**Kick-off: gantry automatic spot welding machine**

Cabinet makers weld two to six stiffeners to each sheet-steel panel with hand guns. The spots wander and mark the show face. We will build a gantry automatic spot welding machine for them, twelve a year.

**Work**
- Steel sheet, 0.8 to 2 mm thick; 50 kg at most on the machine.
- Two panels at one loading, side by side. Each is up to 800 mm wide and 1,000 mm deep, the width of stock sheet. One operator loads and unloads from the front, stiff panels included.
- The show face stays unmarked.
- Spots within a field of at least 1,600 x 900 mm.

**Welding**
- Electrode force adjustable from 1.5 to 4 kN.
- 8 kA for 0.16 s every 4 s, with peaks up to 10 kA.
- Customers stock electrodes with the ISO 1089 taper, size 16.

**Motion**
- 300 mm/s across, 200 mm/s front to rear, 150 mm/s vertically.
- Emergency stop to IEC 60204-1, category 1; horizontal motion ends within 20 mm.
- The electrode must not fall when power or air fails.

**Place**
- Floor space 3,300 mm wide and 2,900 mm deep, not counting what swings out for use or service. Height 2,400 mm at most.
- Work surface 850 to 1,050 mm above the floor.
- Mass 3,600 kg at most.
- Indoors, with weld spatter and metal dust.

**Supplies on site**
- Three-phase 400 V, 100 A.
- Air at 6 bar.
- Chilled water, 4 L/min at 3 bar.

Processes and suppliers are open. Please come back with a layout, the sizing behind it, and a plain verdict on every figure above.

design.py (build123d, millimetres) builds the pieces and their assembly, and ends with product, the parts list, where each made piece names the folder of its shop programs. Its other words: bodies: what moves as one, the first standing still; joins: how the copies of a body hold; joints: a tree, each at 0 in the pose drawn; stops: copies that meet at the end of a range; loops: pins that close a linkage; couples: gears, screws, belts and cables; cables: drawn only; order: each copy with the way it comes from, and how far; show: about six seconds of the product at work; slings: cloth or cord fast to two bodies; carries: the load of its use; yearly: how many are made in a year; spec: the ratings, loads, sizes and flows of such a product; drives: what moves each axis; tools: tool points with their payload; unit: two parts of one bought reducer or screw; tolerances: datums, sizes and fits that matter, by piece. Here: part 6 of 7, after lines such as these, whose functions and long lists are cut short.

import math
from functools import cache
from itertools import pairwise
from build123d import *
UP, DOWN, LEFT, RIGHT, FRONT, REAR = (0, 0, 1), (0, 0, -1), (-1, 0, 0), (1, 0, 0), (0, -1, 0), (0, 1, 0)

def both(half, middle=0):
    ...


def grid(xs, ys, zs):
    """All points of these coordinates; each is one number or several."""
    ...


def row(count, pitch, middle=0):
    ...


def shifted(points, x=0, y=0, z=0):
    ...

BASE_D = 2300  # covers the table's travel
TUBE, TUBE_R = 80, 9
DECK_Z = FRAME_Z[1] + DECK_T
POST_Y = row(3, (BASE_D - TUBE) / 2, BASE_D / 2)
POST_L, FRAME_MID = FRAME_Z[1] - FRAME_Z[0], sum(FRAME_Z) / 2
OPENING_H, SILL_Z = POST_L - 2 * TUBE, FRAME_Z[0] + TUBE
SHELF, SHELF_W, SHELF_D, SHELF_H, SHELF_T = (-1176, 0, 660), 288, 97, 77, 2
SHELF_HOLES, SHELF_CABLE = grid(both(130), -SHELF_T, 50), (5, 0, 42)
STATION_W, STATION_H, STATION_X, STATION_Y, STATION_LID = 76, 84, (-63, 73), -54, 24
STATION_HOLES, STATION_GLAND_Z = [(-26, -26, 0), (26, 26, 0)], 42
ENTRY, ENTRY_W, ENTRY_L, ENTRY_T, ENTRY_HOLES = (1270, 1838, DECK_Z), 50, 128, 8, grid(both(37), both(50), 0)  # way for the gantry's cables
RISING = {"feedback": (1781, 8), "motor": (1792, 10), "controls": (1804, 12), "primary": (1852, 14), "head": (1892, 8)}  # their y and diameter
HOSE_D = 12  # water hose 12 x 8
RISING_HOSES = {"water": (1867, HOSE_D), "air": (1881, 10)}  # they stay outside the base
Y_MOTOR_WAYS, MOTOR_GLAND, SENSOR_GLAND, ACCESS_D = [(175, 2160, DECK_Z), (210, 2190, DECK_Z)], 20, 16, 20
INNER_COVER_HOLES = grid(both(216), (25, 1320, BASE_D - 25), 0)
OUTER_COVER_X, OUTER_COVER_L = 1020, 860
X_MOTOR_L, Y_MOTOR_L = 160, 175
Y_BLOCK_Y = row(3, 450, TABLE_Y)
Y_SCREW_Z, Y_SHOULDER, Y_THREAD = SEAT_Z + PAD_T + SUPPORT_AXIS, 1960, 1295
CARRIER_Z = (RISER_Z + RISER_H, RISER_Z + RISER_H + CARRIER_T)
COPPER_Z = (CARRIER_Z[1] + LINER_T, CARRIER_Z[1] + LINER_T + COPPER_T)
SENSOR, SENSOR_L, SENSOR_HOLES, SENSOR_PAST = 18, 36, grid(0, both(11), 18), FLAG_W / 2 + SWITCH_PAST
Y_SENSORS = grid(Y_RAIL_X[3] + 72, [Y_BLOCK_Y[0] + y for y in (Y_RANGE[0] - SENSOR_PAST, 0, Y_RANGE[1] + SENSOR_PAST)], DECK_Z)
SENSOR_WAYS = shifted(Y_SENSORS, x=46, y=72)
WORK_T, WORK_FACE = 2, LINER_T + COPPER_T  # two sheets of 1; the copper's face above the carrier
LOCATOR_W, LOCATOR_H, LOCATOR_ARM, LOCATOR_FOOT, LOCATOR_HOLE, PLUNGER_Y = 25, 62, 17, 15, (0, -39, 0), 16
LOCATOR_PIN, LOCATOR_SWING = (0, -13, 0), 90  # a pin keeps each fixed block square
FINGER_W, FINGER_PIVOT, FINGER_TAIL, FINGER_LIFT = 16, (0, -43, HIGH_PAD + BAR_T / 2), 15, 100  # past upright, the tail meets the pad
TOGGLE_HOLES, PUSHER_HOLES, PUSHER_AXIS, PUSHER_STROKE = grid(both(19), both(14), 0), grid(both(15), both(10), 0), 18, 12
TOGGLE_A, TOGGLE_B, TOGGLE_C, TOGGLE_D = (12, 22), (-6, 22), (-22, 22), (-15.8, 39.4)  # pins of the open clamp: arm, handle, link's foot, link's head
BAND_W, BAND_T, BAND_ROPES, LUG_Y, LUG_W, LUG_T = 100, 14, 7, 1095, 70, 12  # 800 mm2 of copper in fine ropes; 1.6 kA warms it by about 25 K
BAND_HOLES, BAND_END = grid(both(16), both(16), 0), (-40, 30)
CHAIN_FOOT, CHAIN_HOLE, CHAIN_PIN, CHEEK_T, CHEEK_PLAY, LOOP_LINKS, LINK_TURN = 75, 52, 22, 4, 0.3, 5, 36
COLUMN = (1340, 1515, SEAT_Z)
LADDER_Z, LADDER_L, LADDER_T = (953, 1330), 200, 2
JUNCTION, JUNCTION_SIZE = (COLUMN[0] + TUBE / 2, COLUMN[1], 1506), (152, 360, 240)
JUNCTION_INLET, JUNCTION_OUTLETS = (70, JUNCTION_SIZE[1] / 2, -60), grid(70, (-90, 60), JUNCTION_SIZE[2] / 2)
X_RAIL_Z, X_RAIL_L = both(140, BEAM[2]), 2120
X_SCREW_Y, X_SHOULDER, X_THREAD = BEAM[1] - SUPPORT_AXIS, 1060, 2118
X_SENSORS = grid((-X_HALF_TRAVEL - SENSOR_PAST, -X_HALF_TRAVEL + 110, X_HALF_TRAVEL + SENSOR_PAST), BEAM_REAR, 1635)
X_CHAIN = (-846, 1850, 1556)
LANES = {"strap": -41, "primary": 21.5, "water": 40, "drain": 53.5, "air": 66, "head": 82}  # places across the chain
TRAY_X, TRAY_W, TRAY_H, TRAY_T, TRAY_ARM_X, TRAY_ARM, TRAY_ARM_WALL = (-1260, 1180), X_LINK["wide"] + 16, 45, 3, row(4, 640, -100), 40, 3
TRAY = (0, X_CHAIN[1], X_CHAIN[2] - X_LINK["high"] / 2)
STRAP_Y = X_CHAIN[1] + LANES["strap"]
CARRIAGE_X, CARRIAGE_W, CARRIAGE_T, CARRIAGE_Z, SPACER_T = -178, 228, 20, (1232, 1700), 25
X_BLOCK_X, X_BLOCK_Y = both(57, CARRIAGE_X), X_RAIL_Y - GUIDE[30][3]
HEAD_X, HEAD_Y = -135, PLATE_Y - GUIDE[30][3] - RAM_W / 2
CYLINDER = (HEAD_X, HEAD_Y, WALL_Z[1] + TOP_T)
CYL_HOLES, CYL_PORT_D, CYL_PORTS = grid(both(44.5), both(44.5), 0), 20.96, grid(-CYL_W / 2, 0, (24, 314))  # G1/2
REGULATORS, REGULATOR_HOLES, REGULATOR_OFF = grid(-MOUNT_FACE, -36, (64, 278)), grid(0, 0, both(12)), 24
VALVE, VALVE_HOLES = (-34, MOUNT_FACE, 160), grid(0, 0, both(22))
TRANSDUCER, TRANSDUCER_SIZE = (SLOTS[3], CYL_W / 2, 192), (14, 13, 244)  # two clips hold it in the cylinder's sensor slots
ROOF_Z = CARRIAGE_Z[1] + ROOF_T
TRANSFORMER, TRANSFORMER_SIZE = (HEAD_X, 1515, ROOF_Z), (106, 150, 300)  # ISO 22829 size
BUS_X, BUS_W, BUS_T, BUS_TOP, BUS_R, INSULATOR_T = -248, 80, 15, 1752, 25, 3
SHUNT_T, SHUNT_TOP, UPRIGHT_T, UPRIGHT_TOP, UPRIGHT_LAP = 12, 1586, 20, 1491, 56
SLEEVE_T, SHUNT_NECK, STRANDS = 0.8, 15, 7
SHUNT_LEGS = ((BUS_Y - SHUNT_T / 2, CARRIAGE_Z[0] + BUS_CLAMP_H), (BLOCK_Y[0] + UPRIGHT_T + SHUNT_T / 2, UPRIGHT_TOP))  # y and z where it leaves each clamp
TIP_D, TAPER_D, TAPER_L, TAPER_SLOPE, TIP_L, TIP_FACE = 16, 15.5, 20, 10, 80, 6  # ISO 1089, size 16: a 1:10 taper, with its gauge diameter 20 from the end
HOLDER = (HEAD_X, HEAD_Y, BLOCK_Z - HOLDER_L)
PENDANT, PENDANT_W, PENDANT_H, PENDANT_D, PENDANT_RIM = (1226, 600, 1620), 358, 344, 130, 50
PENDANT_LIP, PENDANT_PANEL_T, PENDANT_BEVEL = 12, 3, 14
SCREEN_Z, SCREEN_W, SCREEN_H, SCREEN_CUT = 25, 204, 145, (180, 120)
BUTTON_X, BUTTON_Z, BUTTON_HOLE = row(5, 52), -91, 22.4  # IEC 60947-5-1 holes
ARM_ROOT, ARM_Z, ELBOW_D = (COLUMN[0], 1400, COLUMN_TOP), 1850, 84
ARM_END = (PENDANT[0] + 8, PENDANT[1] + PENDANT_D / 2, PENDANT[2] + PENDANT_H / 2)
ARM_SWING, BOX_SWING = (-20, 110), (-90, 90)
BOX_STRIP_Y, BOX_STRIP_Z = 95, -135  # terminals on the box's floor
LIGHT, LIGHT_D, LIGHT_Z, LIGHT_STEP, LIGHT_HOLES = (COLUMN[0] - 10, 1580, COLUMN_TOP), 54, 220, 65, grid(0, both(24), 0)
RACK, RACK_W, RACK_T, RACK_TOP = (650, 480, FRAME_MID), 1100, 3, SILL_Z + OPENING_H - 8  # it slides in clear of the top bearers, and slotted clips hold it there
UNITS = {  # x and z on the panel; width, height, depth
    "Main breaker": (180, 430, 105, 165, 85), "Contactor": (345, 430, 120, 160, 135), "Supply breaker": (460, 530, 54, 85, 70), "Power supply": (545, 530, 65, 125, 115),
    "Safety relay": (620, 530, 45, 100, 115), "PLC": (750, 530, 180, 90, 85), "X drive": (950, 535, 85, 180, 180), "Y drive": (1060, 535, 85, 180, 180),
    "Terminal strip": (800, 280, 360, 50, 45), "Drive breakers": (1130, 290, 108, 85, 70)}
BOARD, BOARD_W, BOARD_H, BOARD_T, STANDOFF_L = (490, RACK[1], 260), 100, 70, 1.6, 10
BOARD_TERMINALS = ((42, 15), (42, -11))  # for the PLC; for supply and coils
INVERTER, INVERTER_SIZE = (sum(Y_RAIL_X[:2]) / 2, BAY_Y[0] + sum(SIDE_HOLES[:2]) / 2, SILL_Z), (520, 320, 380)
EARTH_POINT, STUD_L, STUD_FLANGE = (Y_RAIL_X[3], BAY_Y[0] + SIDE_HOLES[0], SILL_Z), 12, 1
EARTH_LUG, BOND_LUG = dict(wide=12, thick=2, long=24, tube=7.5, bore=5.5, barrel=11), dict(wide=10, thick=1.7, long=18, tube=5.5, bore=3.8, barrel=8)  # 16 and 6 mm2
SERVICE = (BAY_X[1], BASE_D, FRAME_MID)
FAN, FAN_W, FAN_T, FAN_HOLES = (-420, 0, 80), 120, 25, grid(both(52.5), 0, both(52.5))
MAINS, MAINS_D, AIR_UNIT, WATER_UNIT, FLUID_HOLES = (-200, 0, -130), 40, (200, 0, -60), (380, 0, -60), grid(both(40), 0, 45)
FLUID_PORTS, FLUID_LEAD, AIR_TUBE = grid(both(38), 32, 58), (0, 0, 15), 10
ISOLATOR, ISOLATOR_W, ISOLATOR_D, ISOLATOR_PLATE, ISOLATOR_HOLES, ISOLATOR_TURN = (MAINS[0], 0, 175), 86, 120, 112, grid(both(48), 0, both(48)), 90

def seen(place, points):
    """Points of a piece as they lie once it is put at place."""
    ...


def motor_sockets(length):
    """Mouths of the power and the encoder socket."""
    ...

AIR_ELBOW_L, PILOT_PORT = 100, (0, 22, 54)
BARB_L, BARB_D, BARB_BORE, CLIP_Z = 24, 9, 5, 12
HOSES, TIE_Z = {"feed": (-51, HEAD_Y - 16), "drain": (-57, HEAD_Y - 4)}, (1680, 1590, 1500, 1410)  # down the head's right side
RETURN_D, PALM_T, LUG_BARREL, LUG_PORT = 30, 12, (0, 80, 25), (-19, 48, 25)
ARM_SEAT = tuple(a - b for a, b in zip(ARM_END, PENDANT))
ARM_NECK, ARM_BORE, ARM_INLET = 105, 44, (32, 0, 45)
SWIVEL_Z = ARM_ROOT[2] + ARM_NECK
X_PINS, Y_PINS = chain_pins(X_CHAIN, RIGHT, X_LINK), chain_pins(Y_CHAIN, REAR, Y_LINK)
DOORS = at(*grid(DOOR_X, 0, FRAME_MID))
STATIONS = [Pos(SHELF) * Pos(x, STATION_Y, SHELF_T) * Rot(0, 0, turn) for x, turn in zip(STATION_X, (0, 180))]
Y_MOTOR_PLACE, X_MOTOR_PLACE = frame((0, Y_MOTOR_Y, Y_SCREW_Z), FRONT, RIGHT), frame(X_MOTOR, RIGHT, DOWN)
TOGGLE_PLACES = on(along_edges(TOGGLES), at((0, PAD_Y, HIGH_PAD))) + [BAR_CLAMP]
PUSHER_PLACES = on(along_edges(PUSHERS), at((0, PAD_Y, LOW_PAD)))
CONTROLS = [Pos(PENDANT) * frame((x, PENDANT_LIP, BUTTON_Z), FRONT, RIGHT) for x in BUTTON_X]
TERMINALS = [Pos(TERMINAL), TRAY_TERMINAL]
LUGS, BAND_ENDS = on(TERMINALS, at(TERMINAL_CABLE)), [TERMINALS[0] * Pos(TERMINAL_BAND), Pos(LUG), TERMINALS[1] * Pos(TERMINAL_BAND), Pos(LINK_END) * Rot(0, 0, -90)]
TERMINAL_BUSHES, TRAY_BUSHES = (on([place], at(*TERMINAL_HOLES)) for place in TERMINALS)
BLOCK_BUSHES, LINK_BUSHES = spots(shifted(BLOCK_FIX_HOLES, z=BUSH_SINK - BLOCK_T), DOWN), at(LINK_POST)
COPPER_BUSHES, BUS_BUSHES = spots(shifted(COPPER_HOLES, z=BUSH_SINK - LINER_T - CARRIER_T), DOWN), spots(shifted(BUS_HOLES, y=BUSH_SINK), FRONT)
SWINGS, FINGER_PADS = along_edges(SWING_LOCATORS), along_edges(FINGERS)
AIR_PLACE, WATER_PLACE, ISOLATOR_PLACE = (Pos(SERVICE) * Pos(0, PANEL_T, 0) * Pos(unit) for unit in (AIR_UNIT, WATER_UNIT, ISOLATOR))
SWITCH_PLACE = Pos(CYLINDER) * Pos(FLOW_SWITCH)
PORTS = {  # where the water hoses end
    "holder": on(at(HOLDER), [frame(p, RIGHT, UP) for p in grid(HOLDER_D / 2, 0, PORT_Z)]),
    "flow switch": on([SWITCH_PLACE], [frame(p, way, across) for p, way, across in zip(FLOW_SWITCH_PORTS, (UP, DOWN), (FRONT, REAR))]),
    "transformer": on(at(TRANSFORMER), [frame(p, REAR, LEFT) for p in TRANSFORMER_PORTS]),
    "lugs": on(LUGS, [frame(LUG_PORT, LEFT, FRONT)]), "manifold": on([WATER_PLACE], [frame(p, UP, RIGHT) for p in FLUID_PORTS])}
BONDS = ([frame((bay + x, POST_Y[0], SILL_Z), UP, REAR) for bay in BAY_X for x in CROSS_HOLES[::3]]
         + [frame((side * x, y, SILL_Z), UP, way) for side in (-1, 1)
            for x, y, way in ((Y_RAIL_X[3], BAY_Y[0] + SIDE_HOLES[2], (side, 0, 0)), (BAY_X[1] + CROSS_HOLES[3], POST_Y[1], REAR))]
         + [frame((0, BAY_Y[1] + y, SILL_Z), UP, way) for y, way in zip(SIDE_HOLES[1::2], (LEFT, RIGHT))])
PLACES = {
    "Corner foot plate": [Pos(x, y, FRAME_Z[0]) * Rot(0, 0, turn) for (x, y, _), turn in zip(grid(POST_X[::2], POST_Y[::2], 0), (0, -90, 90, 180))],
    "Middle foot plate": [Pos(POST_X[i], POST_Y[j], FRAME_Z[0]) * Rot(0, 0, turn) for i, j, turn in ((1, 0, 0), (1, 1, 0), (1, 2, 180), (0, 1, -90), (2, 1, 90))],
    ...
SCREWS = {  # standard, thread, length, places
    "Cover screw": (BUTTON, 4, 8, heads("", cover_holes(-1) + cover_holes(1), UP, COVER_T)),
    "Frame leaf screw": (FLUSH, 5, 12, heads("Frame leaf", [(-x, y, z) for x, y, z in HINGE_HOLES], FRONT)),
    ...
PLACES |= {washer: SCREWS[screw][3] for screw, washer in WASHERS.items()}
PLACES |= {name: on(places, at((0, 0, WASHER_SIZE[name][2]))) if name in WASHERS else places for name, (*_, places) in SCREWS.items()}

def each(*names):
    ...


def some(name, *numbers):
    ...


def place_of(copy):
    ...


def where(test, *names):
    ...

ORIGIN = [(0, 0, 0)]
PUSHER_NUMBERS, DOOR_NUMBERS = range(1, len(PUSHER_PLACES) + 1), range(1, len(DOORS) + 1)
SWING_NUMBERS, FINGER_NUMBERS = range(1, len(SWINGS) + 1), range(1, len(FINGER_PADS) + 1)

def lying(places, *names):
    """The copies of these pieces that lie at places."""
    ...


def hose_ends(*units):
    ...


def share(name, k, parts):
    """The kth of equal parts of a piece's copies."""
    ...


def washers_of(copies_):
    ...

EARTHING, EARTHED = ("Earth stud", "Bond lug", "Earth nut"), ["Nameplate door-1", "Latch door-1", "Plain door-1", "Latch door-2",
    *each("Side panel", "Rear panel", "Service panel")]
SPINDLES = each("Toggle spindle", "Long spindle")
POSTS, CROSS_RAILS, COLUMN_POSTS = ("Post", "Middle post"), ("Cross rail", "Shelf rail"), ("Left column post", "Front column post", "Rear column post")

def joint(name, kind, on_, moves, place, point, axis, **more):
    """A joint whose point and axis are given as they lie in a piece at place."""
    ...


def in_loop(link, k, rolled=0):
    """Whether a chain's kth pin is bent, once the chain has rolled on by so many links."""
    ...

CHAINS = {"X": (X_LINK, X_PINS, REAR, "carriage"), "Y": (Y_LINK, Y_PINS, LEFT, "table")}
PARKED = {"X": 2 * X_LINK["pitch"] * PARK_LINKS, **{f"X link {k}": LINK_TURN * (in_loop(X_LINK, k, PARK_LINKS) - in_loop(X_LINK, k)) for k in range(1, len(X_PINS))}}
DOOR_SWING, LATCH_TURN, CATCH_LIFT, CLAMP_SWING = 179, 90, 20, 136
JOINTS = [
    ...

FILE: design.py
    *[entry for k, place in enumerate(TOGGLE_PLACES, 1) for entry in (
        joint(f"clamp {k} link", "hinge", "table", f"clamp {k} link", place, (0, *TOGGLE_C), RIGHT),
        joint(f"clamp {k} arm", "hinge", "table", f"clamp {k} arm", place, (0, *TOGGLE_A), RIGHT),
        joint(f"clamp {k}", "hinge", f"clamp {k} link", f"clamp {k} handle", place, (0, *TOGGLE_D), RIGHT, range=[0, CLAMP_SWING],
              holds_by=[f"Toggle handle-{k}", f"Toggle link-{k}"]))],
    *[joint(f"pusher {k}", "slide", "table", f"pusher {k}", place, (0, 0, PUSHER_AXIS), REAR, range=[0, PUSHER_STROKE],
            holds_by=[f"Pusher plunger-{k}", f"Pusher body-{k}"]) for k, place in enumerate(PUSHER_PLACES, 1)],
    *[joint(f"locator {k}", "hinge", "table", f"locator {k}", place, LOCATOR_HOLE, UP, range=[0, LOCATOR_SWING], holds_by=[f"Disc spring-{k}", f"Swing locator-{k}"])
      for k, place in enumerate(SWINGS, 1)],
    *[joint(f"finger {k}", "hinge", "table", f"finger {k}", place, FINGER_PIVOT, RIGHT, range=[0, FINGER_LIFT], holds_by="hand",
            **{"after": PARKED} if abs(place.position.X - CARRIAGE_X) < CARRIAGE_W else {})
      for k, place in enumerate(FINGER_PADS, 1)],
    joint("arm", "hinge", "base", "arm", Pos(), ARM_ROOT, UP, range=list(ARM_SWING), holds_by=["Support arm-1", "Arm foot-1"]),
    joint("box", "hinge", "arm", "box", Pos(), ARM_END, UP, range=list(BOX_SWING), holds_by=["Box coupling-1", "Support arm-1"]),
    joint("isolator", "hinge", "base", "isolator", ISOLATOR_PLACE, ORIGIN[0], REAR, range=[0, ISOLATOR_TURN], holds_by=["Isolator handle-1", "Isolator-1"]),
]
LOOPS = [{"between": [f"clamp {k} handle", f"clamp {k} arm"], **{key: joint("", "", "", "", place, (0, *TOGGLE_B), RIGHT)[key] for key in ("at", "axis")}}
         for k, place in enumerate(TOGGLE_PLACES, 1)]
LOOPS += [{"between": [f"{axis} link {len(pins) - 1}", body], "at": list(pins[-1]), "axis": list(across)} for axis, (_, pins, across, body) in CHAINS.items()]


# ---- Order of assembly

def put(way, travel, *items):
    """One step; items are names of pieces, lists of copies or a group."""
    chosen = [copy for item in items for copy in (item if isinstance(item, list) else [item] if item[0] == "@" else each(item))]
    return [{"put": chosen, "from": list(way), "travel": travel} if way else {"put": chosen}]


def first(*items):
    return put(None, 0, *items)


def lead_in(moves, *items):
    return [{**first(*items)[0], "path": [list(Vector(way) * length) for way, length in moves]}]


def in_place(how, *items):
    return [{**first(*items)[0], "in_place": how}]


def drive(*items, travel=None):
    """Steps for screws and other pieces that go in along their own axis, one step for each direction."""
    steps = []
    for item in items:
        ways = {}
        for copy in first(item)[0]["put"]:
            ways.setdefault(tuple(round(v) for v in place_of(copy).z_axis.direction), []).append(copy)
        for way, chosen in ways.items():
            length = travel or SCREWS[chosen[0].rsplit("-", 1)[0]][2] + 20
            steps += [step for part in (washers_of(chosen), chosen) if part for step in put(way, length, part)]
    return steps


def group(name, *steps):
    return [{"group": name, "steps": sum(steps, [])}]


def screw_unit(k, axis, way, thread):
    """A ball screw with its nut bracket and both supports."""
    back, (near, far) = -Vector(way), zip(share("Thrust outer ring", k, 2), share("Thrust inner ring", k, 2))
    return group(f"{axis} screw", first(f"{axis} ball screw", f"{axis} ball nut"), put(way, thread + 120, f"{axis} nut bracket"), drive(f"{axis} ball nut screw"),
                 group(f"{axis} fixed support", first(some("Fixed support", k)), put(back, 50, list(far)), put(back, 30, list(near)),
                       put(back, 20, some("Support cover", k))),
                 put(way, 130, f"@{axis} fixed support"), put(way, 90, some("Bearing collar", k)), put(way, 70, some("Lock nut", k)),
                 put(place_of(f"Key-{k}").x_axis.direction, 30, some("Key", k)),
                 put(back, 40, some("Floating outer ring", k), some("Floating inner ring", k)), put(back, 20, some("Circlip", k)),
                 put(back, 50, some("Floating support", k)))


def column(side, k):
    own = lambda *names: where(lambda p: p.X * side > 0, *names)
    return group(f"column {k}", first(own("Column foot")), put(UP, 50, own(*COLUMN_POSTS)), put((side, 0, 0), 100, own("Column tie")),
                 put((-side, 0, 0), 100, own("Column gusset", "Column pad")),
                 put(UP, 30, own("Left column cap", "Right column cap"))) + put(UP, 1000, f"@column {k}")


def chain(axis, *moves):
    """An energy chain is pinned together link by link, and then laid in."""
    pins = CHAINS[axis][1]
    ways = [[round(v, 3) for v in (b - a).normalized()] for a, b in pairwise(pins)]
    steps = [put(way, 60, [copy]) for copy, way in zip(each(f"{axis} link", f"{axis} moving end"), ways + ways[-1:])]
    return group(f"{axis} chain", first(f"{axis} fixed end"), *steps, drive(f"{axis} pin", travel=20)) + lead_in(moves, f"@{axis} chain")


def terminal(k, bushes, screws):
    """An insulated terminal, with its end of the water-cooled cable."""
    return (put(UP, 80, some("Terminal insulator", k)) + put(UP, 80, some("Return terminal", k)) + drive(lying(bushes, "Small bush"), travel=40) + drive(screws)
            + put(UP, 80, some("Cable lug", k)) + drive(share("Cable lug screw", k, len(TERMINALS))))


def band_ends(*numbers):
    return put(UP, 50, some("Band end", *numbers)) + drive([copy for k in numbers for copy in share("Band screw", k, len(BAND_ENDS))])


def earthed(k):
    """A door or panel with its earth stud and the lug on it."""
    return first([EARTHED[k - 1]]) + drive(*[some(name, k) for name in EARTHING], travel=40)


def door_unit(k):
    latch = [put(FRONT, 50, some("Latch case", k // 2), some("Latch handle", k // 2)), drive(share("Latch screw", k // 2, 2)), put(REAR, 20, some("Latch cam", k // 2)),
             drive(some("Cam screw", k // 2))] if k % 2 == 0 else []
    plate = [put(FRONT, 20, "Nameplate"), drive("Nameplate screw"), drive("Nameplate nut", travel=30)] if k == 1 else []
    return group(f"door {k}", earthed(k), *latch, *plate, put(FRONT, 30, share("Frame leaf", k, 4), share("Door leaf", k, 4)),
                 drive(share("Door leaf screw", k, 4)), drive(share("Hinge nut", k, 4), travel=30)) + put(FRONT, 80, f"@door {k}")


LOW, HIGH = (lambda p: p.Z < FRAME_MID), (lambda p: p.Z > FRAME_MID)
ORDER = sum([
    first("Middle post"), put(UP, 700, where(LOW, *CROSS_RAILS)), put(UP, 700, "Post"), put(UP, 700, where(LOW, "Side rail")), put(UP, 700, where(LOW, "Bearer")),
    put(UP, 100, where(HIGH, *CROSS_RAILS)),
    put(UP, 100, where(HIGH, "Side rail")), put(UP, 100, where(HIGH, "Bearer")), put(DOWN, 30, "Corner foot plate", "Middle foot plate"), put(DOWN, 30, "Floor sheet"),
    put(UP, 30, "Centre deck"), put(UP, 30, "Left deck", "Right deck"), put(UP, 30, "Deck infill"),
    *[group(f"foot {k}", first(some("Foot", k), some("Foot sole", k)), put(UP, 100, some("Foot nut", k))) + put(DOWN, 120, f"@foot {k}") for k in range(1, len(PLACES["Foot"]) + 1)],

    put(UP, 40, "Left cover", "Right cover"), drive(where(lambda p: abs(p.X) > OUTER_COVER_X, "Cover screw")), put(UP, 50, "Y rail"), drive("Y rail screw"),
    *[put(FRONT, y + 100, where(lambda p: abs(p.Y - y) < 1, "Y block", "Y block seal")) for y in Y_BLOCK_Y[::-1]], put(UP, 50, "Rail stop"), drive("Stop screw"),
    *[group(f"post {k}", first(some("Buffer post", k)), put(way, 50, some("Y buffer", k)), drive(share("Buffer screw", k + 2, 4))) + put(UP, 120,
        f"@post {k}") + drive(share("Buffer post screw", k, 3))
      for k, way in ((1, REAR), (2, FRONT))],
    drive("Motor gland", "Sensor gland", travel=30), put(UP, 30, "Cable entry"), drive("Entry screw"),
    put(UP, 50, "Fixed pad", "Floating pad"), screw_unit(1, "Y", REAR, Y_THREAD), put(UP, 150, "@Y screw"), drive("Y support screw"),
    put(UP, 150, "Y motor bracket"), drive("Bracket screw"), put(REAR, 400, "Coupling"),
    group("Y motor", first("Y motor", "Y rotor"), put(LEFT, 80, some("Key", 3))), put(REAR, 300, "@Y motor"), drive("Y motor screw", "Coupling set screw"),
    put(UP, 150, "Coupling guard"), drive("Coupling guard screw"),
    put(UP, 50, where(lambda p: p.Z < CARRIER_Z[0], "Limit sensor")), drive(share("Sensor screw", 1, 2)), put(UP, 120, "Riser"), drive("Riser foot screw"),
    put(RIGHT, 60, "Y flag"), drive("Y flag screw"),
    group("carrier", first("Carrier"), put(DOWN, 60, "Long rib", "Chain outrigger"), put(DOWN, 60, "Cross rib", some("Buffer post", 3)),
          drive("Rib screw", "Outrigger screw", share("Buffer post screw", 3, 3))),
    put(UP, 150, "@carrier"), drive("Riser screw", "Y nut screw"), put(UP, 50, "Nut dowel"), put(UP, 30, "Table liner"),
    group("copper", first("Copper plate"), put(DOWN, 30, "Return lug"), drive("Lug screw")), put(UP, 100, "@copper"), drive(lying(COPPER_BUSHES, "Large bush"), travel=40),
    put(DOWN, 40, "Copper washer"), *[lead_in([(DOWN, 400), (FRONT, 1200)], name) for name in ("Copper screw", "Access plug")],
    terminal(1, TERMINAL_BUSHES, "Terminal screw"), chain("Y", (UP, 3), (RIGHT, 350)), drive("Y chain foot screw", "Y chain head screw"), band_ends(1, 2),

    column(1, 1), column(-1, 2), drive("Column screw"), put(UP, 60, each("Dowel")[:4]),
    group("beam", first("Beam face"), put(REAR, 150, "Fixed seat", "Floating seat"),
          group("channel", first("Beam channel"), put(FRONT, 150, "Beam diaphragm")), put(REAR, 150, "@channel"),
          put(RIGHT, 50, some("Beam flange", 1)), put(LEFT, 50, some("Beam flange", 2)),
          put(FRONT, 130, "Rail pad", where(lambda p: p.Y < COLUMN[1], "Beam rib")),
          put(REAR, 130, "X motor plate", "Tray arm", where(lambda p: p.Y > COLUMN[1], "Beam rib")), put(UP, 150, "Chain tray")),
    put(UP, 450, "@beam"), put(UP, 450, "Beam shim"), drive(where(lambda p: p.Y < COLUMN[1], "Flange screw")),
    *[lead_in([(way, 98), (UP, 450)], where(lambda p: p.Y > COLUMN[1] and p.X * way[0] < 0, "Flange screw")) for way in (LEFT, RIGHT)],
    *[put(way, 60, some("Dowel", k)) for k, way in enumerate((LEFT, LEFT, RIGHT, RIGHT), 5)],  # the columns' and flanges' dowel holes are reamed in line, once X is square to Y
    put(FRONT, 150, "X rail"), drive("X rail screw"), drive("Rail cap", travel=20),
    *[lead_in([(way, X_RAIL_L / 2 + 55 - way[0] * x), (FRONT, 150)], where(lambda p: abs(p.X - x) < 1, "X block")) for x, way in zip(X_BLOCK_X, (LEFT, RIGHT))],
    screw_unit(2, "X", RIGHT, X_THREAD), group("X drive", first("@X screw"), put(RIGHT, 60, "Screw pulley"), drive(some("Pulley set screw", 1))),
    put(FRONT, 30, "Fixed shim", "Floating shim"), put(FRONT, 200, "@X drive"), drive("X support screw"),
    group("X motor", first("X motor", "X rotor"), put(DOWN, 80, some("Key", 4))), lead_in([(LEFT, 58), (DOWN, 250)], "@X motor"),
    drive("X motor screw", travel=X_MOTOR_L + 30), put(RIGHT, 30, "Motor washer"), put(RIGHT, 30, "Motor nut"),
    lead_in([(RIGHT, 40), (DOWN, 200)], "Motor pulley"), drive(some("Pulley set screw", 2)), in_place("threaded", "Belt"), put(FRONT, 120, "Pulley guard"),
    drive(share("Guard screw", 1, 3)),
    *[lead_in([(RIGHT, 15), (way, 250)], half) + lead_in([(REAR, 30), (way, 250)], share("Guard screw", k, 3))
      for half, k, way in (("Upper belt guard", 2, UP), ("Lower belt guard", 3, DOWN))],
    *[group(f"buffer {k}", first(some("Buffer bracket", k)), put(FRONT, 100, some("Buffer rib", k)), put(way, 50, some("X buffer", k)),
            drive(share("Buffer screw", k, 4))) + put(FRONT, 120, f"@buffer {k}") for k, way in ((1, LEFT), (2, RIGHT))],
    drive("Buffer bracket screw"), put(REAR, 50, where(lambda p: p.Z > CARRIER_Z[0], "Limit sensor")), drive(share("Sensor screw", 2, 2)),

    put(FRONT, 100, "Block spacer", "Roof spacer"), group("carriage", first("Carriage plate"), put(FRONT, 50, "Left head wall", "Right head wall"), drive("Wall screw")),
    put(FRONT, 200, "@carriage"),
    drive("Carriage screw", "X nut screw"), put(FRONT, 200, "Z rail"), drive("Z rail screw"),
    group("roof", first("Carriage roof"), put(DOWN, 30, "Roof rib"), put(DOWN, 90, "X flag"), drive("X flag screw")), put(UP, 200, "@roof"), drive("Roof screw"),
    put(UP, 100, "Transformer", "Transformer pole"), drive("Transformer screw"), put(UP, 50, "Chain arm"), drive("Chain arm screw"),
    put(UP, 50, "Cylinder plate"), drive("Cylinder plate screw"),
    group("cylinder", first("Cylinder", "Piston rod"), put(DOWN, 60, "Rod nut"), put(DOWN, 50, "Floating joint")), put(UP, 400, "@cylinder"), drive("Cylinder screw"),
    group("valves", first("Valve bracket"), put(LEFT, 60, "Regulator"), put(REAR, 50, "Valve"), put(RIGHT, 50, "Flow switch"),
          drive("Regulator screw", "Valve screw", "Flow switch screw"), drive(*hose_ends("flow switch"), travel=30)),
    put(UP, 400, "@valves"), drive("Valve bracket screw"), put(REAR, 50, "Stroke transducer"), put(REAR, 50, "Transducer clip"), put(LEFT, 60, "Air elbow", "Check elbow"),
    group("ram", first("Ram"), put(REAR, 50, "Z block"), drive("Ram screw")), lead_in([(DOWN, 410), (FRONT, 250)], "@ram"), put(FRONT, 150, "Ram stop"),
    drive("Ram stop screw"),
    put(FRONT, 200, "Bus insulator"), put(FRONT, 350, "Busbar"), put(UP, 50, "Link insulator"), put(UP, 50, "Pole link"),
    drive(lying(BUS_BUSHES + LINK_BUSHES, "Large bush"), travel=40), drive("Busbar screw", "Link screw", "Pole screw"),
    put(DOWN, 150, "Ram insulator"), put(DOWN, 150, "Electrode block"), drive(lying(BLOCK_BUSHES, "Small bush"), travel=40), drive("Block screw"),
    group("shunt", first("Upright"), put(LEFT, 100, "Shunt foot", "Shunt sleeve", "Shunt head"), put(LEFT, 100, "Upright clamp"), drive("Upright screw", travel=42)),
    put(LEFT, 150, "@shunt"), drive("Upright foot screw"),
    put(FRONT, 150, "Shunt clamp"), drive("Shunt screw"),
    group("holder", first("Electrode holder"), put(DOWN, 120, "Water tube"), drive("Holder plug", *hose_ends("holder"), travel=30), put(DOWN, 90, "Electrode")),
    put(DOWN, 100, "@holder"), drive("Pinch screw"),
    put(FRONT, 50, "Head front"), drive("Head front screw"), put(FRONT, 50, "Head cover"), drive("Head cover screw"),
    terminal(2, TRAY_BUSHES, "Tray terminal screw"), chain("X", (UP, TRAY_H + 5), (REAR, 300)), drive("X chain foot screw", "X chain head screw"),
    drive("Tray nut", travel=30), band_ends(3, 4), drive(*hose_ends("transformer", "lugs"), travel=30), in_place("tied", "Hose tie"),

    put(UP, 30, "Locator pin"), *[group(f"finger {k}", first(some("Finger pad", k)), put(UP, 50, some("Gauge finger", k)), put(LEFT, 60, some("Finger pin", k)))
                                  + put(UP, 80, f"@finger {k}") for k in FINGER_NUMBERS],
    put(UP, 80, "Locator", "Swing locator", "Edge stop", "Toggle pad", "Pusher pad", "Bar pad"), drive("Locator screw", "High pad screw", "Low pad screw"),
    put(UP, 60, "Disc spring"), put(UP, 80, "Shoulder screw"), put(UP, 50, "Plunger body", "Plunger pin"),
    put(UP, 50, "Centre bar"), put(UP, 50, "End stop"), drive("Bar screw", "End stop screw"),
    *[put(UP, 50, [f"Toggle {name}-{k}" for name in ("base", "arm", "link", "handle", "grip")], [spindle]) for k, spindle in enumerate(SPINDLES, 1)],
    *[group(f"pusher {k}", first([f"Pusher {name}-{k}" for name in ("body", "plunger", "grip")]), put(REAR, 30, some("Pusher shoe", k)), drive(some("Shoe screw", k)))
      + put(UP, 50, f"@pusher {k}") for k in PUSHER_NUMBERS], drive("Toggle screw", "Pusher screw"),

    put(LEFT, 100, "Column saddle"), put(REAR, 100, "Cable ladder"), put(RIGHT, 50, "Junction box"), drive("Saddle screw", "Ladder screw", "Junction screw"),
    drive("Inlet gland", "Outlet gland", travel=40), put(RIGHT, 30, "Junction lid"), drive("Junction lid screw"),
    put(UP, 50, "Arm foot", "Support arm", "Box coupling"), drive("Arm foot screw"), put(RIGHT, 30, some("Grommet", 3)),
    put(UP, 50, "Light foot", "Light ring", "Green light", "Amber light", "Red light"), drive("Light screw"),
    put(DOWN, 50, "Operator box", "Box corner"), drive("Box screw"),
    group("panel", first("Operator panel"), put(FRONT, 50, "Touch panel", "Touch glass"), drive("Touch panel screw"), put(FRONT, 20, "Legend plate"),
          put(FRONT, 40, "Ready lamp", "Selector", "Run button", some("Emergency stop", 1)), put(REAR, 40, "Lamp block", each("Contact block")[:-len(STATIONS)])),
    put(REAR, 200, "@panel"), drive("Operator panel screw", travel=200), put(REAR, 30, "Box back"), drive("Box back screw"),
    *[group(f"station {k}", first(some("Station lid", k)), put(UP, 40, head), put(DOWN, 60, some("Contact block", len(CONTROLS) - 1 + k)),
            put(DOWN, 60, some("Station box", k)),
            drive(some("Station gland", k), travel=30))
      for k, head in ((1, each("Start button")), (2, some("Emergency stop", 2)))],
    put(FRONT, 120, "Shelf"), drive("Shelf screw"), put(FRONT, 120, some("Grommet", 1)), lead_in([(REAR, 30), (DOWN, 200), (FRONT, 250)], some("Grommet", 2)),
    put(UP, 150, "@station 1"), put(UP, 150, "@station 2"), drive("Station screw"),

    *[lead_in([(UP, 30), (FRONT, BASE_D)], where(lambda p: p.X and p.Y > RACK[1] and p.Z < SILL_Z + 5, name)) + lead_in([(UP, 30), (RIGHT, 200), (REAR, 850)],
        where(lambda p: not p.X, name))
      for name in ("Bond lug", "Earth screw")],
    put(FRONT, 800, "Inverter"), drive("Inverter screw"), group("equipment", first("Equipment panel"), put(FRONT, 80, "Rivet nut")), put(FRONT, 550, "@equipment"),
    put(FRONT, 550, "Rack clip"), drive("Rack screw", "Clip screw"),
    *[lead_in([(UP, 30), (FRONT, 250)], where(lambda p: p.Y < RACK[1] and p.Z < SILL_Z + 5, *names)) for names in (("Earth lug", "Bond lug"), ("Earth screw",))],
    put(FRONT, 550, *UNITS, "Standoff"), drive("Unit screw"),
    put(FRONT, 550, "Interface board"), drive("Board screw"), lead_in([(DOWN, 40), (FRONT, 150)], "Door stop"), drive("Door stop screw"),
    *[door_unit(k) for k in (2, 4, 1, 3)], drive("Frame leaf screw"),
    *[lead_in([(UP, 20), (REAR, 100), (way, 900)], some("Door catch", k), some("Catch hook", k)) + lead_in([(UP, 60), (REAR, 90), (way, 900)], share("Catch screw", k, 2))
      for k, way in ((1, LEFT), (2, RIGHT))],
    group("service panel", earthed(len(EARTHED)), put(FRONT, 60, "Fan"), put(REAR, 60, some("Vent filter", 2), "Air unit", "Water manifold"),
          put(REAR, 150, "Isolator", "Isolator handle"), drive("Fan screw", "Fluid unit screw", "Isolator screw"), drive(*hose_ends("manifold"), travel=30),
          put(REAR, 40, "Mains gland"), put(FRONT, 30, "Gland nut")), put(REAR, 200, "@service panel"),
    group("rear panel", earthed(len(EARTHED) - 1), put(REAR, 60, some("Vent filter", 1)), drive("Filter screw")), put(REAR, 40, "@rear panel"),
    *[group(f"panel {k}", earthed(k)) + put(way, 40, f"@panel {k}") for k, way in enumerate((LEFT, LEFT, RIGHT, RIGHT), len(DOORS) + 1)],
    drive("Rear panel screw", "Side panel screw"),
    put(FRONT, BASE_D + 50, "Inner cover"), *[drive(where(lambda p: abs(p.X) < OUTER_COVER_X and p.Y == y, "Cover screw")) for _, y, _ in INNER_COVER_HOLES[:3]],
], [])


# ---- Cables and hoses

def run(body, d, *corners):
    """Points and directions of a cable that follows corners, bent at a little over three diameters."""
    corners = [Vector(c) for c in corners]
    ways = [(b - a).normalized() for a, b in pairwise(corners)]
    points = [(corners[0], ways[0])]
    for corner, (u, v) in zip(corners[1:], pairwise(ways)):
        back = 3.2 * d * math.tan(math.radians(u.get_angle(v)) / 2)
        points += [(corner - u * back, u), (corner + v * back, v)]
    return [[body, [round(v, 1) for v in point], [round(v, 3) for v in way]] for point, way in points + [(corners[-1], ways[-1])]]


def cable(d, finish, *legs):
    """Each leg is a body with its corners, or a chain's axis with the cable's place across it."""
    through = []
    for name, *rest in legs:
        if name in CHAINS:
            link, pins, across, _ = CHAINS[name]
            for k, (a, b) in enumerate(pairwise(pins), 1):
                through += run(f"{name} link {k}", d, (a + b) / 2 + Vector(across) * rest[0], b + Vector(across) * rest[0])[:1]
        else:
            through += run(name, d, *rest)
    return {"d": d, "finish": finish, "through": through}


def port(name, dx, top=False, ahead=0):
    """A terminal under a unit, or on top of it."""
    x, z, _, h, d = UNITS[name]
    return x + dx, RACK[1] - min(0.35 * d, 30) - ahead, z + (h / 2 if top else -h / 2)


def strip(dx):
    return port(STRIP, dx, True)


def wire(d, one, other, level):
    """A lead in front of the equipment panel."""
    (x0, y0, _), (x1, y1, _) = one, other
    return cable(d, LEAD, ("base", one, (x0, y0, level), (x1, y1, level), other))


def to_frame(start, d, level=None):
    """From a terminal through a window of the panel, and down onto the frame's middle rail."""
    x, y, _ = start
    return [start, *grid(x, (y, RACK[1] + 200), level or WAY_Z), *grid(x, both(150, POST_Y[1]), SILL_Z + d / 2 + 0.5)]


def on_ladder(d):
    return COLUMN[0] + TUBE / 2 - LADDER_T - d / 2 - 0.5


def up_ladder(start, name, top):
    """From start in the base, through the deck and up the rear of the right column."""
    (y, d), (u, _, z) = RISING[name], start[-1]
    x = on_ladder(d)
    return [*start, (u, y, z), (ENTRY[0], y, z), (ENTRY[0], y, DECK_Z + 50), (x, y, LADDER_Z[0] - 20), (x, y, top)]


def over_deck(start, name):
    """From start behind the base, over the deck's edge and up the rear of the right column."""
    (y, d), (u, v, _) = RISING_HOSES[name], start[-1]
    x, z = on_ladder(d), DECK_Z + d / 2 + 0.5
    return [*start, (u, v, z), (u, BASE_D - 100, z), (x, y, z), (x, y, X_CHAIN[2])]


def x_chain(lane, fixed, *onward):
    """The legs of a line that runs along the tray and through the X chain to the carriage."""
    y, (low, high) = X_CHAIN[1] + LANES[lane], (X_PINS[0], X_PINS[-1])
    return [("base", *fixed, (low.X + 20, y, low.Z)), ("X", LANES[lane]), ("carriage", (high.X + 20, y, high.Z), (onward[0][0], y, high.Z), *onward)]


def to_head(lane, finish, rising, *onward):
    fixed = [*rising, (TRAY_X[1] + 40, X_CHAIN[1] + LANES[lane], X_CHAIN[2])]
    return cable((RISING | RISING_HOSES)[lane][1], finish, *x_chain(lane, fixed, *onward))

def off_barb(unit, k, straight=40):
    """A hose's end, and its first corner."""
    return seen(PORTS[unit][k], grid(0, 0, (BARB_L, BARB_L + straight)))


def down_head(name):
    return [(*HOSES[name], z) for z in (TIE_Z[0] + 35, TIE_Z[-1] - 20)]


def hose_loop(name, k):
    """A water hose's loop of slack for the ram's stroke."""
    (x, y), (end, corner) = HOSES[name], off_barb("holder", k, 30)
    return "ram", (x + 100, y, 1240), (x + 100, y, 1160), (x + 24, y, 1160), (x + 20, y, 1255), corner, end


def strap(axis, ends, middle=0):
    """The seven ropes of a copper strap, from one pressed end through a chain to the other."""
    _, pins, across, body = CHAINS[axis]
    for off in row(BAND_ROPES, BAND_T):
        aside = Vector(across) * off
        fixed, moving = (Vector(seen(end, [(0, BAND_END[0], BAND_T / 2)])[0]) + aside for end in ends)
        low, high = (pin + Vector(across) * middle + aside + (pins[0] - pins[1]).normalized() * 20 for pin in (pins[0], pins[-1]))
        yield cable(BAND_T, "copper", ("base", fixed, low), (axis, middle + off), (body, high, moving))


def in_box(d, *points):
    """A lead from a control down to the operator box's terminals."""
    x, _, z = points[-1]
    return cable(d, LEAD, ("box", *shifted([*points, (x, BOX_STRIP_Y, z), (x, BOX_STRIP_Y, BOX_STRIP_Z)], *PENDANT)))


def shunt_strand(x):
    (y0, z0), (y1, z1) = SHUNT_LEGS
    r, turns = (y0 - y1) / 2, [(math.cos(a), math.sin(a)) for a in map(math.radians, range(0, 181, 45))]
    loop = [["ram", [x, y0 - r + r * c, SHUNT_TOP - SHUNT_T / 2 - r + r * s], [0, -s, c]] for c, s in turns]
    return {"d": 9, "finish": "copper", "through": [["carriage", [x, y0, z0 + SHUNT_NECK], list(UP)], *loop, ["ram", [x, y1, z1 + SHUNT_NECK], list(DOWN)]]}


def bond(k):
    """The earth lead of a door or panel, with slack to open it or to set it down."""
    ends = [seen(place, [(BOND_LUG["long"] + ahead, 0, BOND_LUG["tube"] / 2 + off) for ahead, off in steps])
            for place, steps in ((PLACES["Bond lug"][k - 1], ((0, 0), (30, 0), (45, 45))), (BONDS[k - 1], ((110, 45), (70, 0), (0, 0))))]
    if k in DOOR_NUMBERS:
        return cable(4, EARTH, (f"door {k}", *ends[0]), ("base", *ends[1]))
    return cable(4, EARTH, ("base", *ends[0], *ends[1]))


def socket(motor, length, k):
    return seen(motor, motor_sockets(length))[k]


LEAD, POWER, FEEDBACK, EARTH, AIR, COLD, WARM = "black rubber", "#e8741c rubber", "#55585c rubber", "#4fae2a rubber", "#1838c8 plastic", "#1660d0 rubber", "#d02838 rubber"
WAY_Z, TOP_WAY_Z, STRIP = 385, 600, "Terminal strip"
INVERTER_GLANDS = shifted(grid(INVERTER_SIZE[0] / 2 + 20, (-60, 0, 60), 120), *INVERTER)
ISOLATOR_IN, ISOLATOR_OUT = seen(ISOLATOR_PLACE, [(0, 26 - ISOLATOR_D, -ISOLATOR_W / 2), (0, -ISOLATOR_D, 0)])
MAINS_Z, AIR_OUT = SERVICE[2] + MAINS[2], Vector(seen(AIR_PLACE, FLUID_PORTS)[1])
BOARD_PLC, BOARD_FIELD = (Vector(BOARD[0] + BOARD_W / 2 - 4, BOARD[1] - 18, BOARD[2] + v) for _, v in BOARD_TERMINALS)
BOX_IN, BOX_STRIP = Vector(JUNCTION) + Vector(JUNCTION_INLET), Vector(JUNCTION) + Vector(45, 0, 0)
VALVE_AT, SWITCH_AT = Vector(CYLINDER) + Vector(VALVE), SWITCH_PLACE.position
ELBOWS = [(CYLINDER[0] + x - AIR_ELBOW_L, HEAD_Y, CYLINDER[2] + z + side * 24) for (x, _, z), side in zip(CYL_PORTS, (1, -1))]
RETURN_FROM, RETURN_TO = (seen(place, [(0, LUG_BARREL[1] - 20, LUG_BARREL[2])])[0] for place in LUGS)
PILOT_FROM = seen(PLACES["Check elbow"][0], [PILOT_PORT])[0]
RETURN_RISE, RETURN_Z = 1826, TRAY[2] + RETURN_D / 2 + 0.5
LIFT_PORT, WELD_PORT = (Vector(CYLINDER) + Vector(p) + Vector(-REGULATOR_OFF, 15, 0) for p in REGULATORS)
DRAIN_X, DRAIN_Y, DRAIN_Z, DECK_DRAIN = -25, X_CHAIN[1] + LANES["drain"], DECK_Z + HOSE_D / 2 + 0.5, off_barb("lugs", 0)[1]
THERMOSTAT = Vector(TRANSFORMER) + Vector(-22, TRANSFORMER_SIZE[1] / 2 + 15, TRANSFORMER_SIZE[2] - 20)  # its lead leaves the top of the terminal box

# Supply rails
#   400 V three-phase, 100 A, in cores of 35 mm2: mains gland, isolator, main breaker, contactor, inverter (80 A). Short taps of 6 mm2 feed the breakers
#     of 10 and 16 A for the X drive (3 A, peak 10) and the Y drive (6 A, peak 20) from the contactor, and the 24 V supply's breaker of 2 A from the main breaker
#   Earth: the mains cable's green and yellow core goes to the terminal strip's earth bar and on to the frame; each door and panel has
#     a lead of its own; the motors and the transformer's core and screen are earthed by a core of their cables
#   24 V, 10 A: power supply, terminal strip; from there PLC, safety relay, interface board, touch panel, lamps, sensors, valves and fan
#   500 V, 1 kHz, 180 A in pulses: inverter to transformer, by a screened chain cable in a compartment of its own in the X chain
#   9 V, up to 10 kA in pulses, 1.6 kA rms over a cycle (8 kA for 0.16 s every 4 s): pole, busbar, shunt, holder, electrode, work, copper plate,
#     strap in the Y chain, deck terminal, water-cooled cable (which lies still), tray terminal, strap in the X chain, pole link, pole
# Air, 6 bar: air unit, upper regulator (weld force, 2 to 5 bar for 1.5 to 4 kN, locked at 5) and lower regulator (approach and lift), valve, throttles (the lower one with the pilot check), cylinder
# Water, 4 L/min at 3 bar, all outside the base: manifold's shut-off valve, transformer, flow switch, holder's inner tube, tip, holder's bore,
#   water-cooled cable, manifold's flow switch. The PLC shuts the water off for a change of electrode, and when the two flow switches disagree.
# Each servo has a power and an encoder cable to its drive; none has a brake. Limit and home sensors, transducers and flow switches go to PLC inputs;
# the head's screened cable lies at the far side of the X chain, beyond the hoses. The PLC switches the valve's coils through the interface board.
# The transformer's thermostat opens when hot. Two cores of the head's cable join it to 24 V and to a PLC input, without which no weld starts.
# Both emergency stops are wired over terminals, in two channels, to the safety relay. At once it cuts the inverter's enable and the interface
# board's supply, so that the valve springs back, vents the weld pressure and lifts the ram, and it calls the drives' quick stop, which halts table and
# carriage within 10 mm. After 0.3 s it opens the drives' safe torque off inputs and drops the contactor (stop category 1 of IEC 60204-1).
CABLES = [
    cable(25, LEAD, ("base", *grid(ISOLATOR_IN[0], BASE_D + 170, (20, MAINS_Z)), (*ISOLATOR_IN[:2], MAINS_Z), ISOLATOR_IN)),
    cable(25, LEAD, ("base", *to_frame(port("Main breaker", 0, True), 25, TOP_WAY_Z), *shifted([ISOLATOR_OUT], y=-120), ISOLATOR_OUT)),
    wire(25, port("Main breaker", 0), port("Contactor", 0), 262),
    cable(25, LEAD, ("base", port("Contactor", -25, True), (*port("Contactor", -25)[:2], TOP_WAY_Z - 5), (200, INVERTER_GLANDS[1][1], TOP_WAY_Z - 5),
                     (-100, *INVERTER_GLANDS[1][1:]), INVERTER_GLANDS[1])),
    wire(14, port("Main breaker", 36, ahead=21), port("Supply breaker", -12, ahead=24), 298), wire(14, port("Contactor", 30, True), port("Drive breakers", 40, True), 640),
    wire(6, port("Supply breaker", 12, True), port("Power supply", -15, True), 615),
    wire(8, port("Drive breakers", -40), port("X drive", -25, ahead=60), 215), wire(10, port("Drive breakers", 20), port("Y drive", -30, ahead=60), 215),
    wire(6, port("Power supply", 15), strip(-172), 345), wire(10, port("PLC", -60), strip(-44), 360),
    wire(6, port("Safety relay", -6), strip(-132), 356), wire(5, port("Safety relay", -16), port("Contactor", 50), 325),
    wire(5, port("Safety relay", 16, ahead=20), port("X drive", -30, ahead=20), 425), wire(5, port("Safety relay", 6, ahead=35), port("Y drive", -30, ahead=35), 410),
    cable(5, LEAD, ("base", port("Safety relay", -10, ahead=40), (*port("Safety relay", -10, ahead=40)[:2], 330), (540, INVERTER_GLANDS[0][1], 330),
                    *shifted([INVERTER_GLANDS[0]], z=10))),
    wire(5, port("PLC", 60), port("X drive", -15), 420), wire(5, port("X drive", 35), port("Y drive", -15), 420),
    cable(6, LEAD, ("base", port("PLC", -80), (*port("PLC", -80)[:2], 410), BOARD_PLC + Vector(74, -32, 55), BOARD_PLC + Vector(50, 0, 0), BOARD_PLC)),
    cable(5, LEAD, ("base", BOARD_FIELD, BOARD_FIELD + Vector(25, 0, 0), *grid((595, UNITS[STRIP][0] - UNITS[STRIP][2] / 2), BOARD_FIELD.Y, 262))),
    cable(8, LEAD, ("base", port("PLC", 20), (port("PLC", 20)[0], 450, 425), (port("PLC", 20)[0] - 60, INVERTER_GLANDS[0][1], 320), INVERTER_GLANDS[0])),
    cable(6, EARTH, ("base", *grid((UNITS["Main breaker"][0] + 10, 260), 620, TOP_WAY_Z), (strip(-120)[0], 620, WAY_Z + 16), (*strip(-120)[:2], WAY_Z + 16), strip(-120))),
    cable(6, EARTH, ("base", port(STRIP, 160), (*port(STRIP, 160)[:2], 230), *shifted([(75, 200, 3.75), (75, 0, 3.75), (EARTH_LUG["long"], 0, 3.75)], *EARTH_POINT))),
    *[bond(k) for k in range(1, len(EARTHED) + 1)],
    *[cable(4, LEAD, ("base", *to_frame(strip(dx), 4), (x, BASE_D - 150, 215), (x, BASE_D - 150, z), (x, y, z)))
      for dx, place in ((85, AIR_PLACE), (100, WATER_PLACE)) for x, y, z in seen(place, [FLUID_LEAD])],
    cable(5, LEAD, ("base", *to_frame(strip(-145), 5), *grid(SERVICE[0] + FAN[0], BASE_D - 12, (260, SERVICE[2] + FAN[2] - FAN_W / 2)))),
    *[cable(4, LEAD, ("base", (SHELF[0] + x - side * 15, STATION_Y, SHELF[2] + STATION_GLAND_Z), (SHELF[0] + SHELF_CABLE[0], STATION_Y, SHELF[2] + STATION_GLAND_Z),
                      *grid(SHELF[0] + SHELF_CABLE[0], (-15, 120), SHELF[2] + SHELF_CABLE[2] + side * 2.5), (SHELF[0] + SHELF_CABLE[0], 120, 630 + side * 3),
                      *grid(650 + side * 8, 120, (630 + side * 3, 225)), *grid(650 + side * 8, 464, (225, 255)))) for x, side in zip(STATION_X, (-1, 1))],
    *[cable(4, LEAD, ("base", *shifted([(0, SENSOR_L / 2, 14), (0, 32, 14), (28, 32, 14)], *sensor), (u, v - 28, w + 34), (u, v, w + 34), (u, v, WAY_Z),
                      (*strip(dx)[:2], WAY_Z), strip(dx))) for sensor, (u, v, w), dx in zip(Y_SENSORS, SENSOR_WAYS, (150, 160, 170))],
    *[cable(d, finish, ("base", *to_frame(port("Y drive", dx), d), (x, y - 150, 260), (x, y, 300), (x, y, Y_SCREW_Z),
                        (x - 40, socket(Y_MOTOR_PLACE, Y_MOTOR_L, k)[1], Y_SCREW_Z), socket(Y_MOTOR_PLACE, Y_MOTOR_L, k)))
      for k, ((d, finish, dx), (x, y, _)) in enumerate(zip(((10, POWER, 5), (8, FEEDBACK, 25)), Y_MOTOR_WAYS))],
    *[cable(d, finish, ("base", *up_ladder(to_frame(port("X drive", dx), d), name, z), (1150, y, z), (*socket(X_MOTOR_PLACE, X_MOTOR_L, k)[:2], z),
                        socket(X_MOTOR_PLACE, X_MOTOR_L, k)))
      for k, (name, finish, dx, z) in enumerate((("motor", POWER, 0, 1380), ("feedback", FEEDBACK, 18, 1368))) for y, d in [RISING[name]]],
    cable(12, LEAD, ("base", *up_ladder(to_frame(strip(-25), 12), "controls", LADDER_Z[1] + 30), (BOX_IN.X, RISING["controls"][0], BOX_IN.Z - 6), BOX_IN - Vector(0, 60, 6),
                     BOX_STRIP + Vector(60, 40, 0), BOX_STRIP + Vector(0, 40, 0))),
    *[cable(4, LEAD, ("base", (x + SENSOR_L / 2, y + 9, z), (x + 40, y + 9, z), (x + 40, y + 3, 1606 - 6 * k), (1180, y + 3, 1606 - 6 * k), (1180, 1755, 1606 - 6 * k),
                      (BOX_IN.X + 6 * k - 6, 1755, 1606 - 6 * k), BOX_IN + Vector(6 * k - 6, 60, 8), BOX_IN + Vector(6 * k - 6, -40, 8),
                      BOX_STRIP + Vector(20, 70 + 6 * k, 0), BOX_STRIP + Vector(0, 70 + 6 * k, 0))) for k, (x, y, z) in enumerate(X_SENSORS[::-1])],
    cable(10, LEAD, ("base", BOX_STRIP + Vector(-9, -80, 22), BOX_STRIP + Vector(-9, -80, 45), BOX_STRIP + Vector(25, -90, 85),
                     (BOX_IN.X, JUNCTION[1] - 90, ARM_ROOT[2] + ARM_INLET[2]), Vector(ARM_ROOT) + Vector(ARM_INLET) + Vector(30, 0, 0),
                     *grid(ARM_ROOT[0] - 8, ARM_ROOT[1], (ARM_ROOT[2] + ARM_INLET[2], SWIVEL_Z - 20))),
          ("arm", *grid(*ARM_ROOT[:2], (SWIVEL_Z + 10, ARM_Z + 8)), *grid(*ARM_END[:2], (ARM_Z + 8, SWIVEL_Z + 10))),
          ("box", ARM_END, (*ARM_END[:2], PENDANT[2] + 130), *shifted(grid(ARM_SEAT[0], BOX_STRIP_Y, (70, BOX_STRIP_Z)), *PENDANT))),
    *[in_box(4, (x, PENDANT_LIP + 47, BUTTON_Z)) for x in BUTTON_X], in_box(6, (-26, PENDANT_LIP + 32, SCREEN_Z)),
    cable(7, LEAD, ("base", BOX_STRIP + Vector(-9, 60, 22), BOX_STRIP + Vector(-9, 60, 45), BOX_STRIP + Vector(25, 60, 85), (BOX_IN.X, JUNCTION[1] + 60, LIGHT[2] + 20),
                    Vector(LIGHT) + Vector(11, 0, 20))),

    *strap("Y", BAND_ENDS[:2]), *strap("X", BAND_ENDS[2:], LANES["strap"]), *[shunt_strand(x) for x in row(STRANDS, 11, BUS_X)],
    cable(RETURN_D, LEAD, ("base", RETURN_FROM, (RETURN_FROM[0], RETURN_RISE, RETURN_FROM[2]), *grid(on_ladder(RETURN_D), RETURN_RISE, (RETURN_FROM[2], RETURN_Z)),
                           *grid((TRAY_X[1] + 40, RETURN_TO[0] + 320), STRAP_Y, RETURN_Z), *shifted([RETURN_TO], x=120), RETURN_TO)),
    to_head("head", LEAD, up_ladder(to_frame(strip(-60), 8), "head", X_CHAIN[2]), (-240, X_CHAIN[1] + LANES["head"], VALVE_AT.Z + 80), (-240, VALVE_AT.Y + 15, VALVE_AT.Z + 80),
            VALVE_AT + Vector(-12, 15, 80)),
    to_head("primary", POWER, up_ladder([INVERTER_GLANDS[2], (-200, *INVERTER_GLANDS[2][1:]), (-200, 1000, 209), (-200, 1300, 209)], "primary", X_CHAIN[2]),
            (-195, X_CHAIN[1] + LANES["primary"], ROOF_Z + 245), *grid(HEAD_X, (TRANSFORMER[1] + 170, TRANSFORMER[1] + 105), ROOF_Z + 245)),
    cable(4, LEAD, ("carriage", VALVE_AT + Vector(12, 22, 80), VALVE_AT + Vector(60, 22, 80), Vector(CYLINDER) + Vector(TRANSDUCER) + Vector(0, 13, 70))),
    cable(4, LEAD, ("carriage", VALVE_AT + Vector(12, 22, -60), (SWITCH_AT.X + 7, VALVE_AT.Y + 22, VALVE_AT.Z - 60), (SWITCH_AT.X + 7, SWITCH_AT.Y, VALVE_AT.Z - 60),
                    SWITCH_AT + Vector(7, 0, 34))),
    cable(4, LEAD, ("carriage", THERMOSTAT, THERMOSTAT + Vector(0, 0, 35), VALVE_AT + Vector(12, 30, 70))),

    to_head("water", COLD, over_deck(off_barb("manifold", 1)[:1], "water"), *off_barb("transformer", 0, 60)[::-1]),
    cable(HOSE_D, COLD, ("carriage", *off_barb("transformer", 1), (-35, TRANSFORMER[1] + 139, 1800), (-53, 1350, 1945), *off_barb("flow switch", 0, 35)[::-1])),
    cable(HOSE_D, COLD, ("carriage", *off_barb("flow switch", 1, 20), *down_head("feed")), hose_loop("feed", 1)),
    cable(HOSE_D, WARM, *x_chain("drain", [off_barb("lugs", 1)[0], (off_barb("lugs", 1)[0][0], DRAIN_Y, RETURN_TO[2]), (-60, DRAIN_Y, X_CHAIN[2])],
                                 (DRAIN_X, 1700, 1750), (DRAIN_X, 1300, 1750), (*HOSES["drain"], 1750), down_head("drain")[1]), hose_loop("drain", 0)),
    cable(HOSE_D, WARM, ("base", *off_barb("lugs", 0), *grid(DECK_DRAIN[0], (DECK_DRAIN[1] + 150, BASE_D - 150), DRAIN_Z),
                         *[(off_barb("manifold", 0)[0][0], y, DRAIN_Z) for y in (BASE_D - 50, AIR_OUT.Y)], off_barb("manifold", 0)[0])),

    to_head("air", AIR, over_deck([AIR_OUT, AIR_OUT + Vector(0, 0, 100), (on_ladder(AIR_TUBE), AIR_OUT.Y + 60, 600)], "air"),
            (WELD_PORT.X, X_CHAIN[1] + LANES["air"], WELD_PORT.Z + 12), WELD_PORT + Vector(0, 0, 12)),
    *[cable(AIR_TUBE, AIR, ("carriage", elbow, (elbow[0], elbow[1], VALVE_AT.Z + side * 45), (-245, VALVE_AT.Y + 2, VALVE_AT.Z - side * 22),
                            VALVE_AT + Vector(-17, 8, -side * 30))) for elbow, side in zip(ELBOWS, (-1, 1))],
    cable(4, AIR, ("carriage", PILOT_FROM, *grid(PILOT_FROM[0], VALVE_AT.Y + 20, (PILOT_FROM[2], VALVE_AT.Z - 42)), VALVE_AT + Vector(-17, 20, -42))),
    cable(8, AIR, ("carriage", WELD_PORT - Vector(0, 0, 2), WELD_PORT + Vector(0, 66, -2), VALVE_AT + Vector(-50, 20, 40), VALVE_AT + Vector(-17, 20, 40))),
    cable(6, AIR, ("carriage", *[WELD_PORT + Vector(p) for p in ((0, 0, -16), (0, 22, -16), (18, 61, -42))],
                   *[LIFT_PORT + Vector(p) for p in ((18, 61, 14), (0, 22, -12), (0, 0, -12))])),
    cable(6, AIR, ("carriage", *[LIFT_PORT + Vector(p) for p in ((0, 0, 20), (0, 25, 20), (0, 31, 73))], VALVE_AT + Vector(-50, 22, -12),
                   VALVE_AT + Vector(-17, 22, -12))),
]


def weld_cycle(*points):
    """Goes to each point, welds there and comes home. A point is the number of links by which the X and the Y chain have rolled on."""
    steps, now, stroke = [], {"X": 0, "Y": 0}, HOLDER[2] - TIP_L - COPPER_Z[1] - WORK_T
    for point in (*points, (0, 0)):
        while tuple(now.values()) != point:
            move = {}
            for (axis, (link, pins, *_)), goal in zip(CHAINS.items(), point):
                was, now[axis] = now[axis], now[axis] + (goal > now[axis]) - (goal < now[axis])
                move[axis] = 2 * link["pitch"] * now[axis]
                move |= {f"{axis} link {k}": LINK_TURN * (in_loop(link, k, now[axis]) - in_loop(link, k))
                         for k in range(1, len(pins)) if not (in_loop(link, k, was) and in_loop(link, k, now[axis]))}
            steps.append({"move": move, "seconds": 0.2, "steady": True})
        steps += [{"move": {"Z": z}, "seconds": 0.45} for z in (stroke, 0) if any(point)]
    return steps
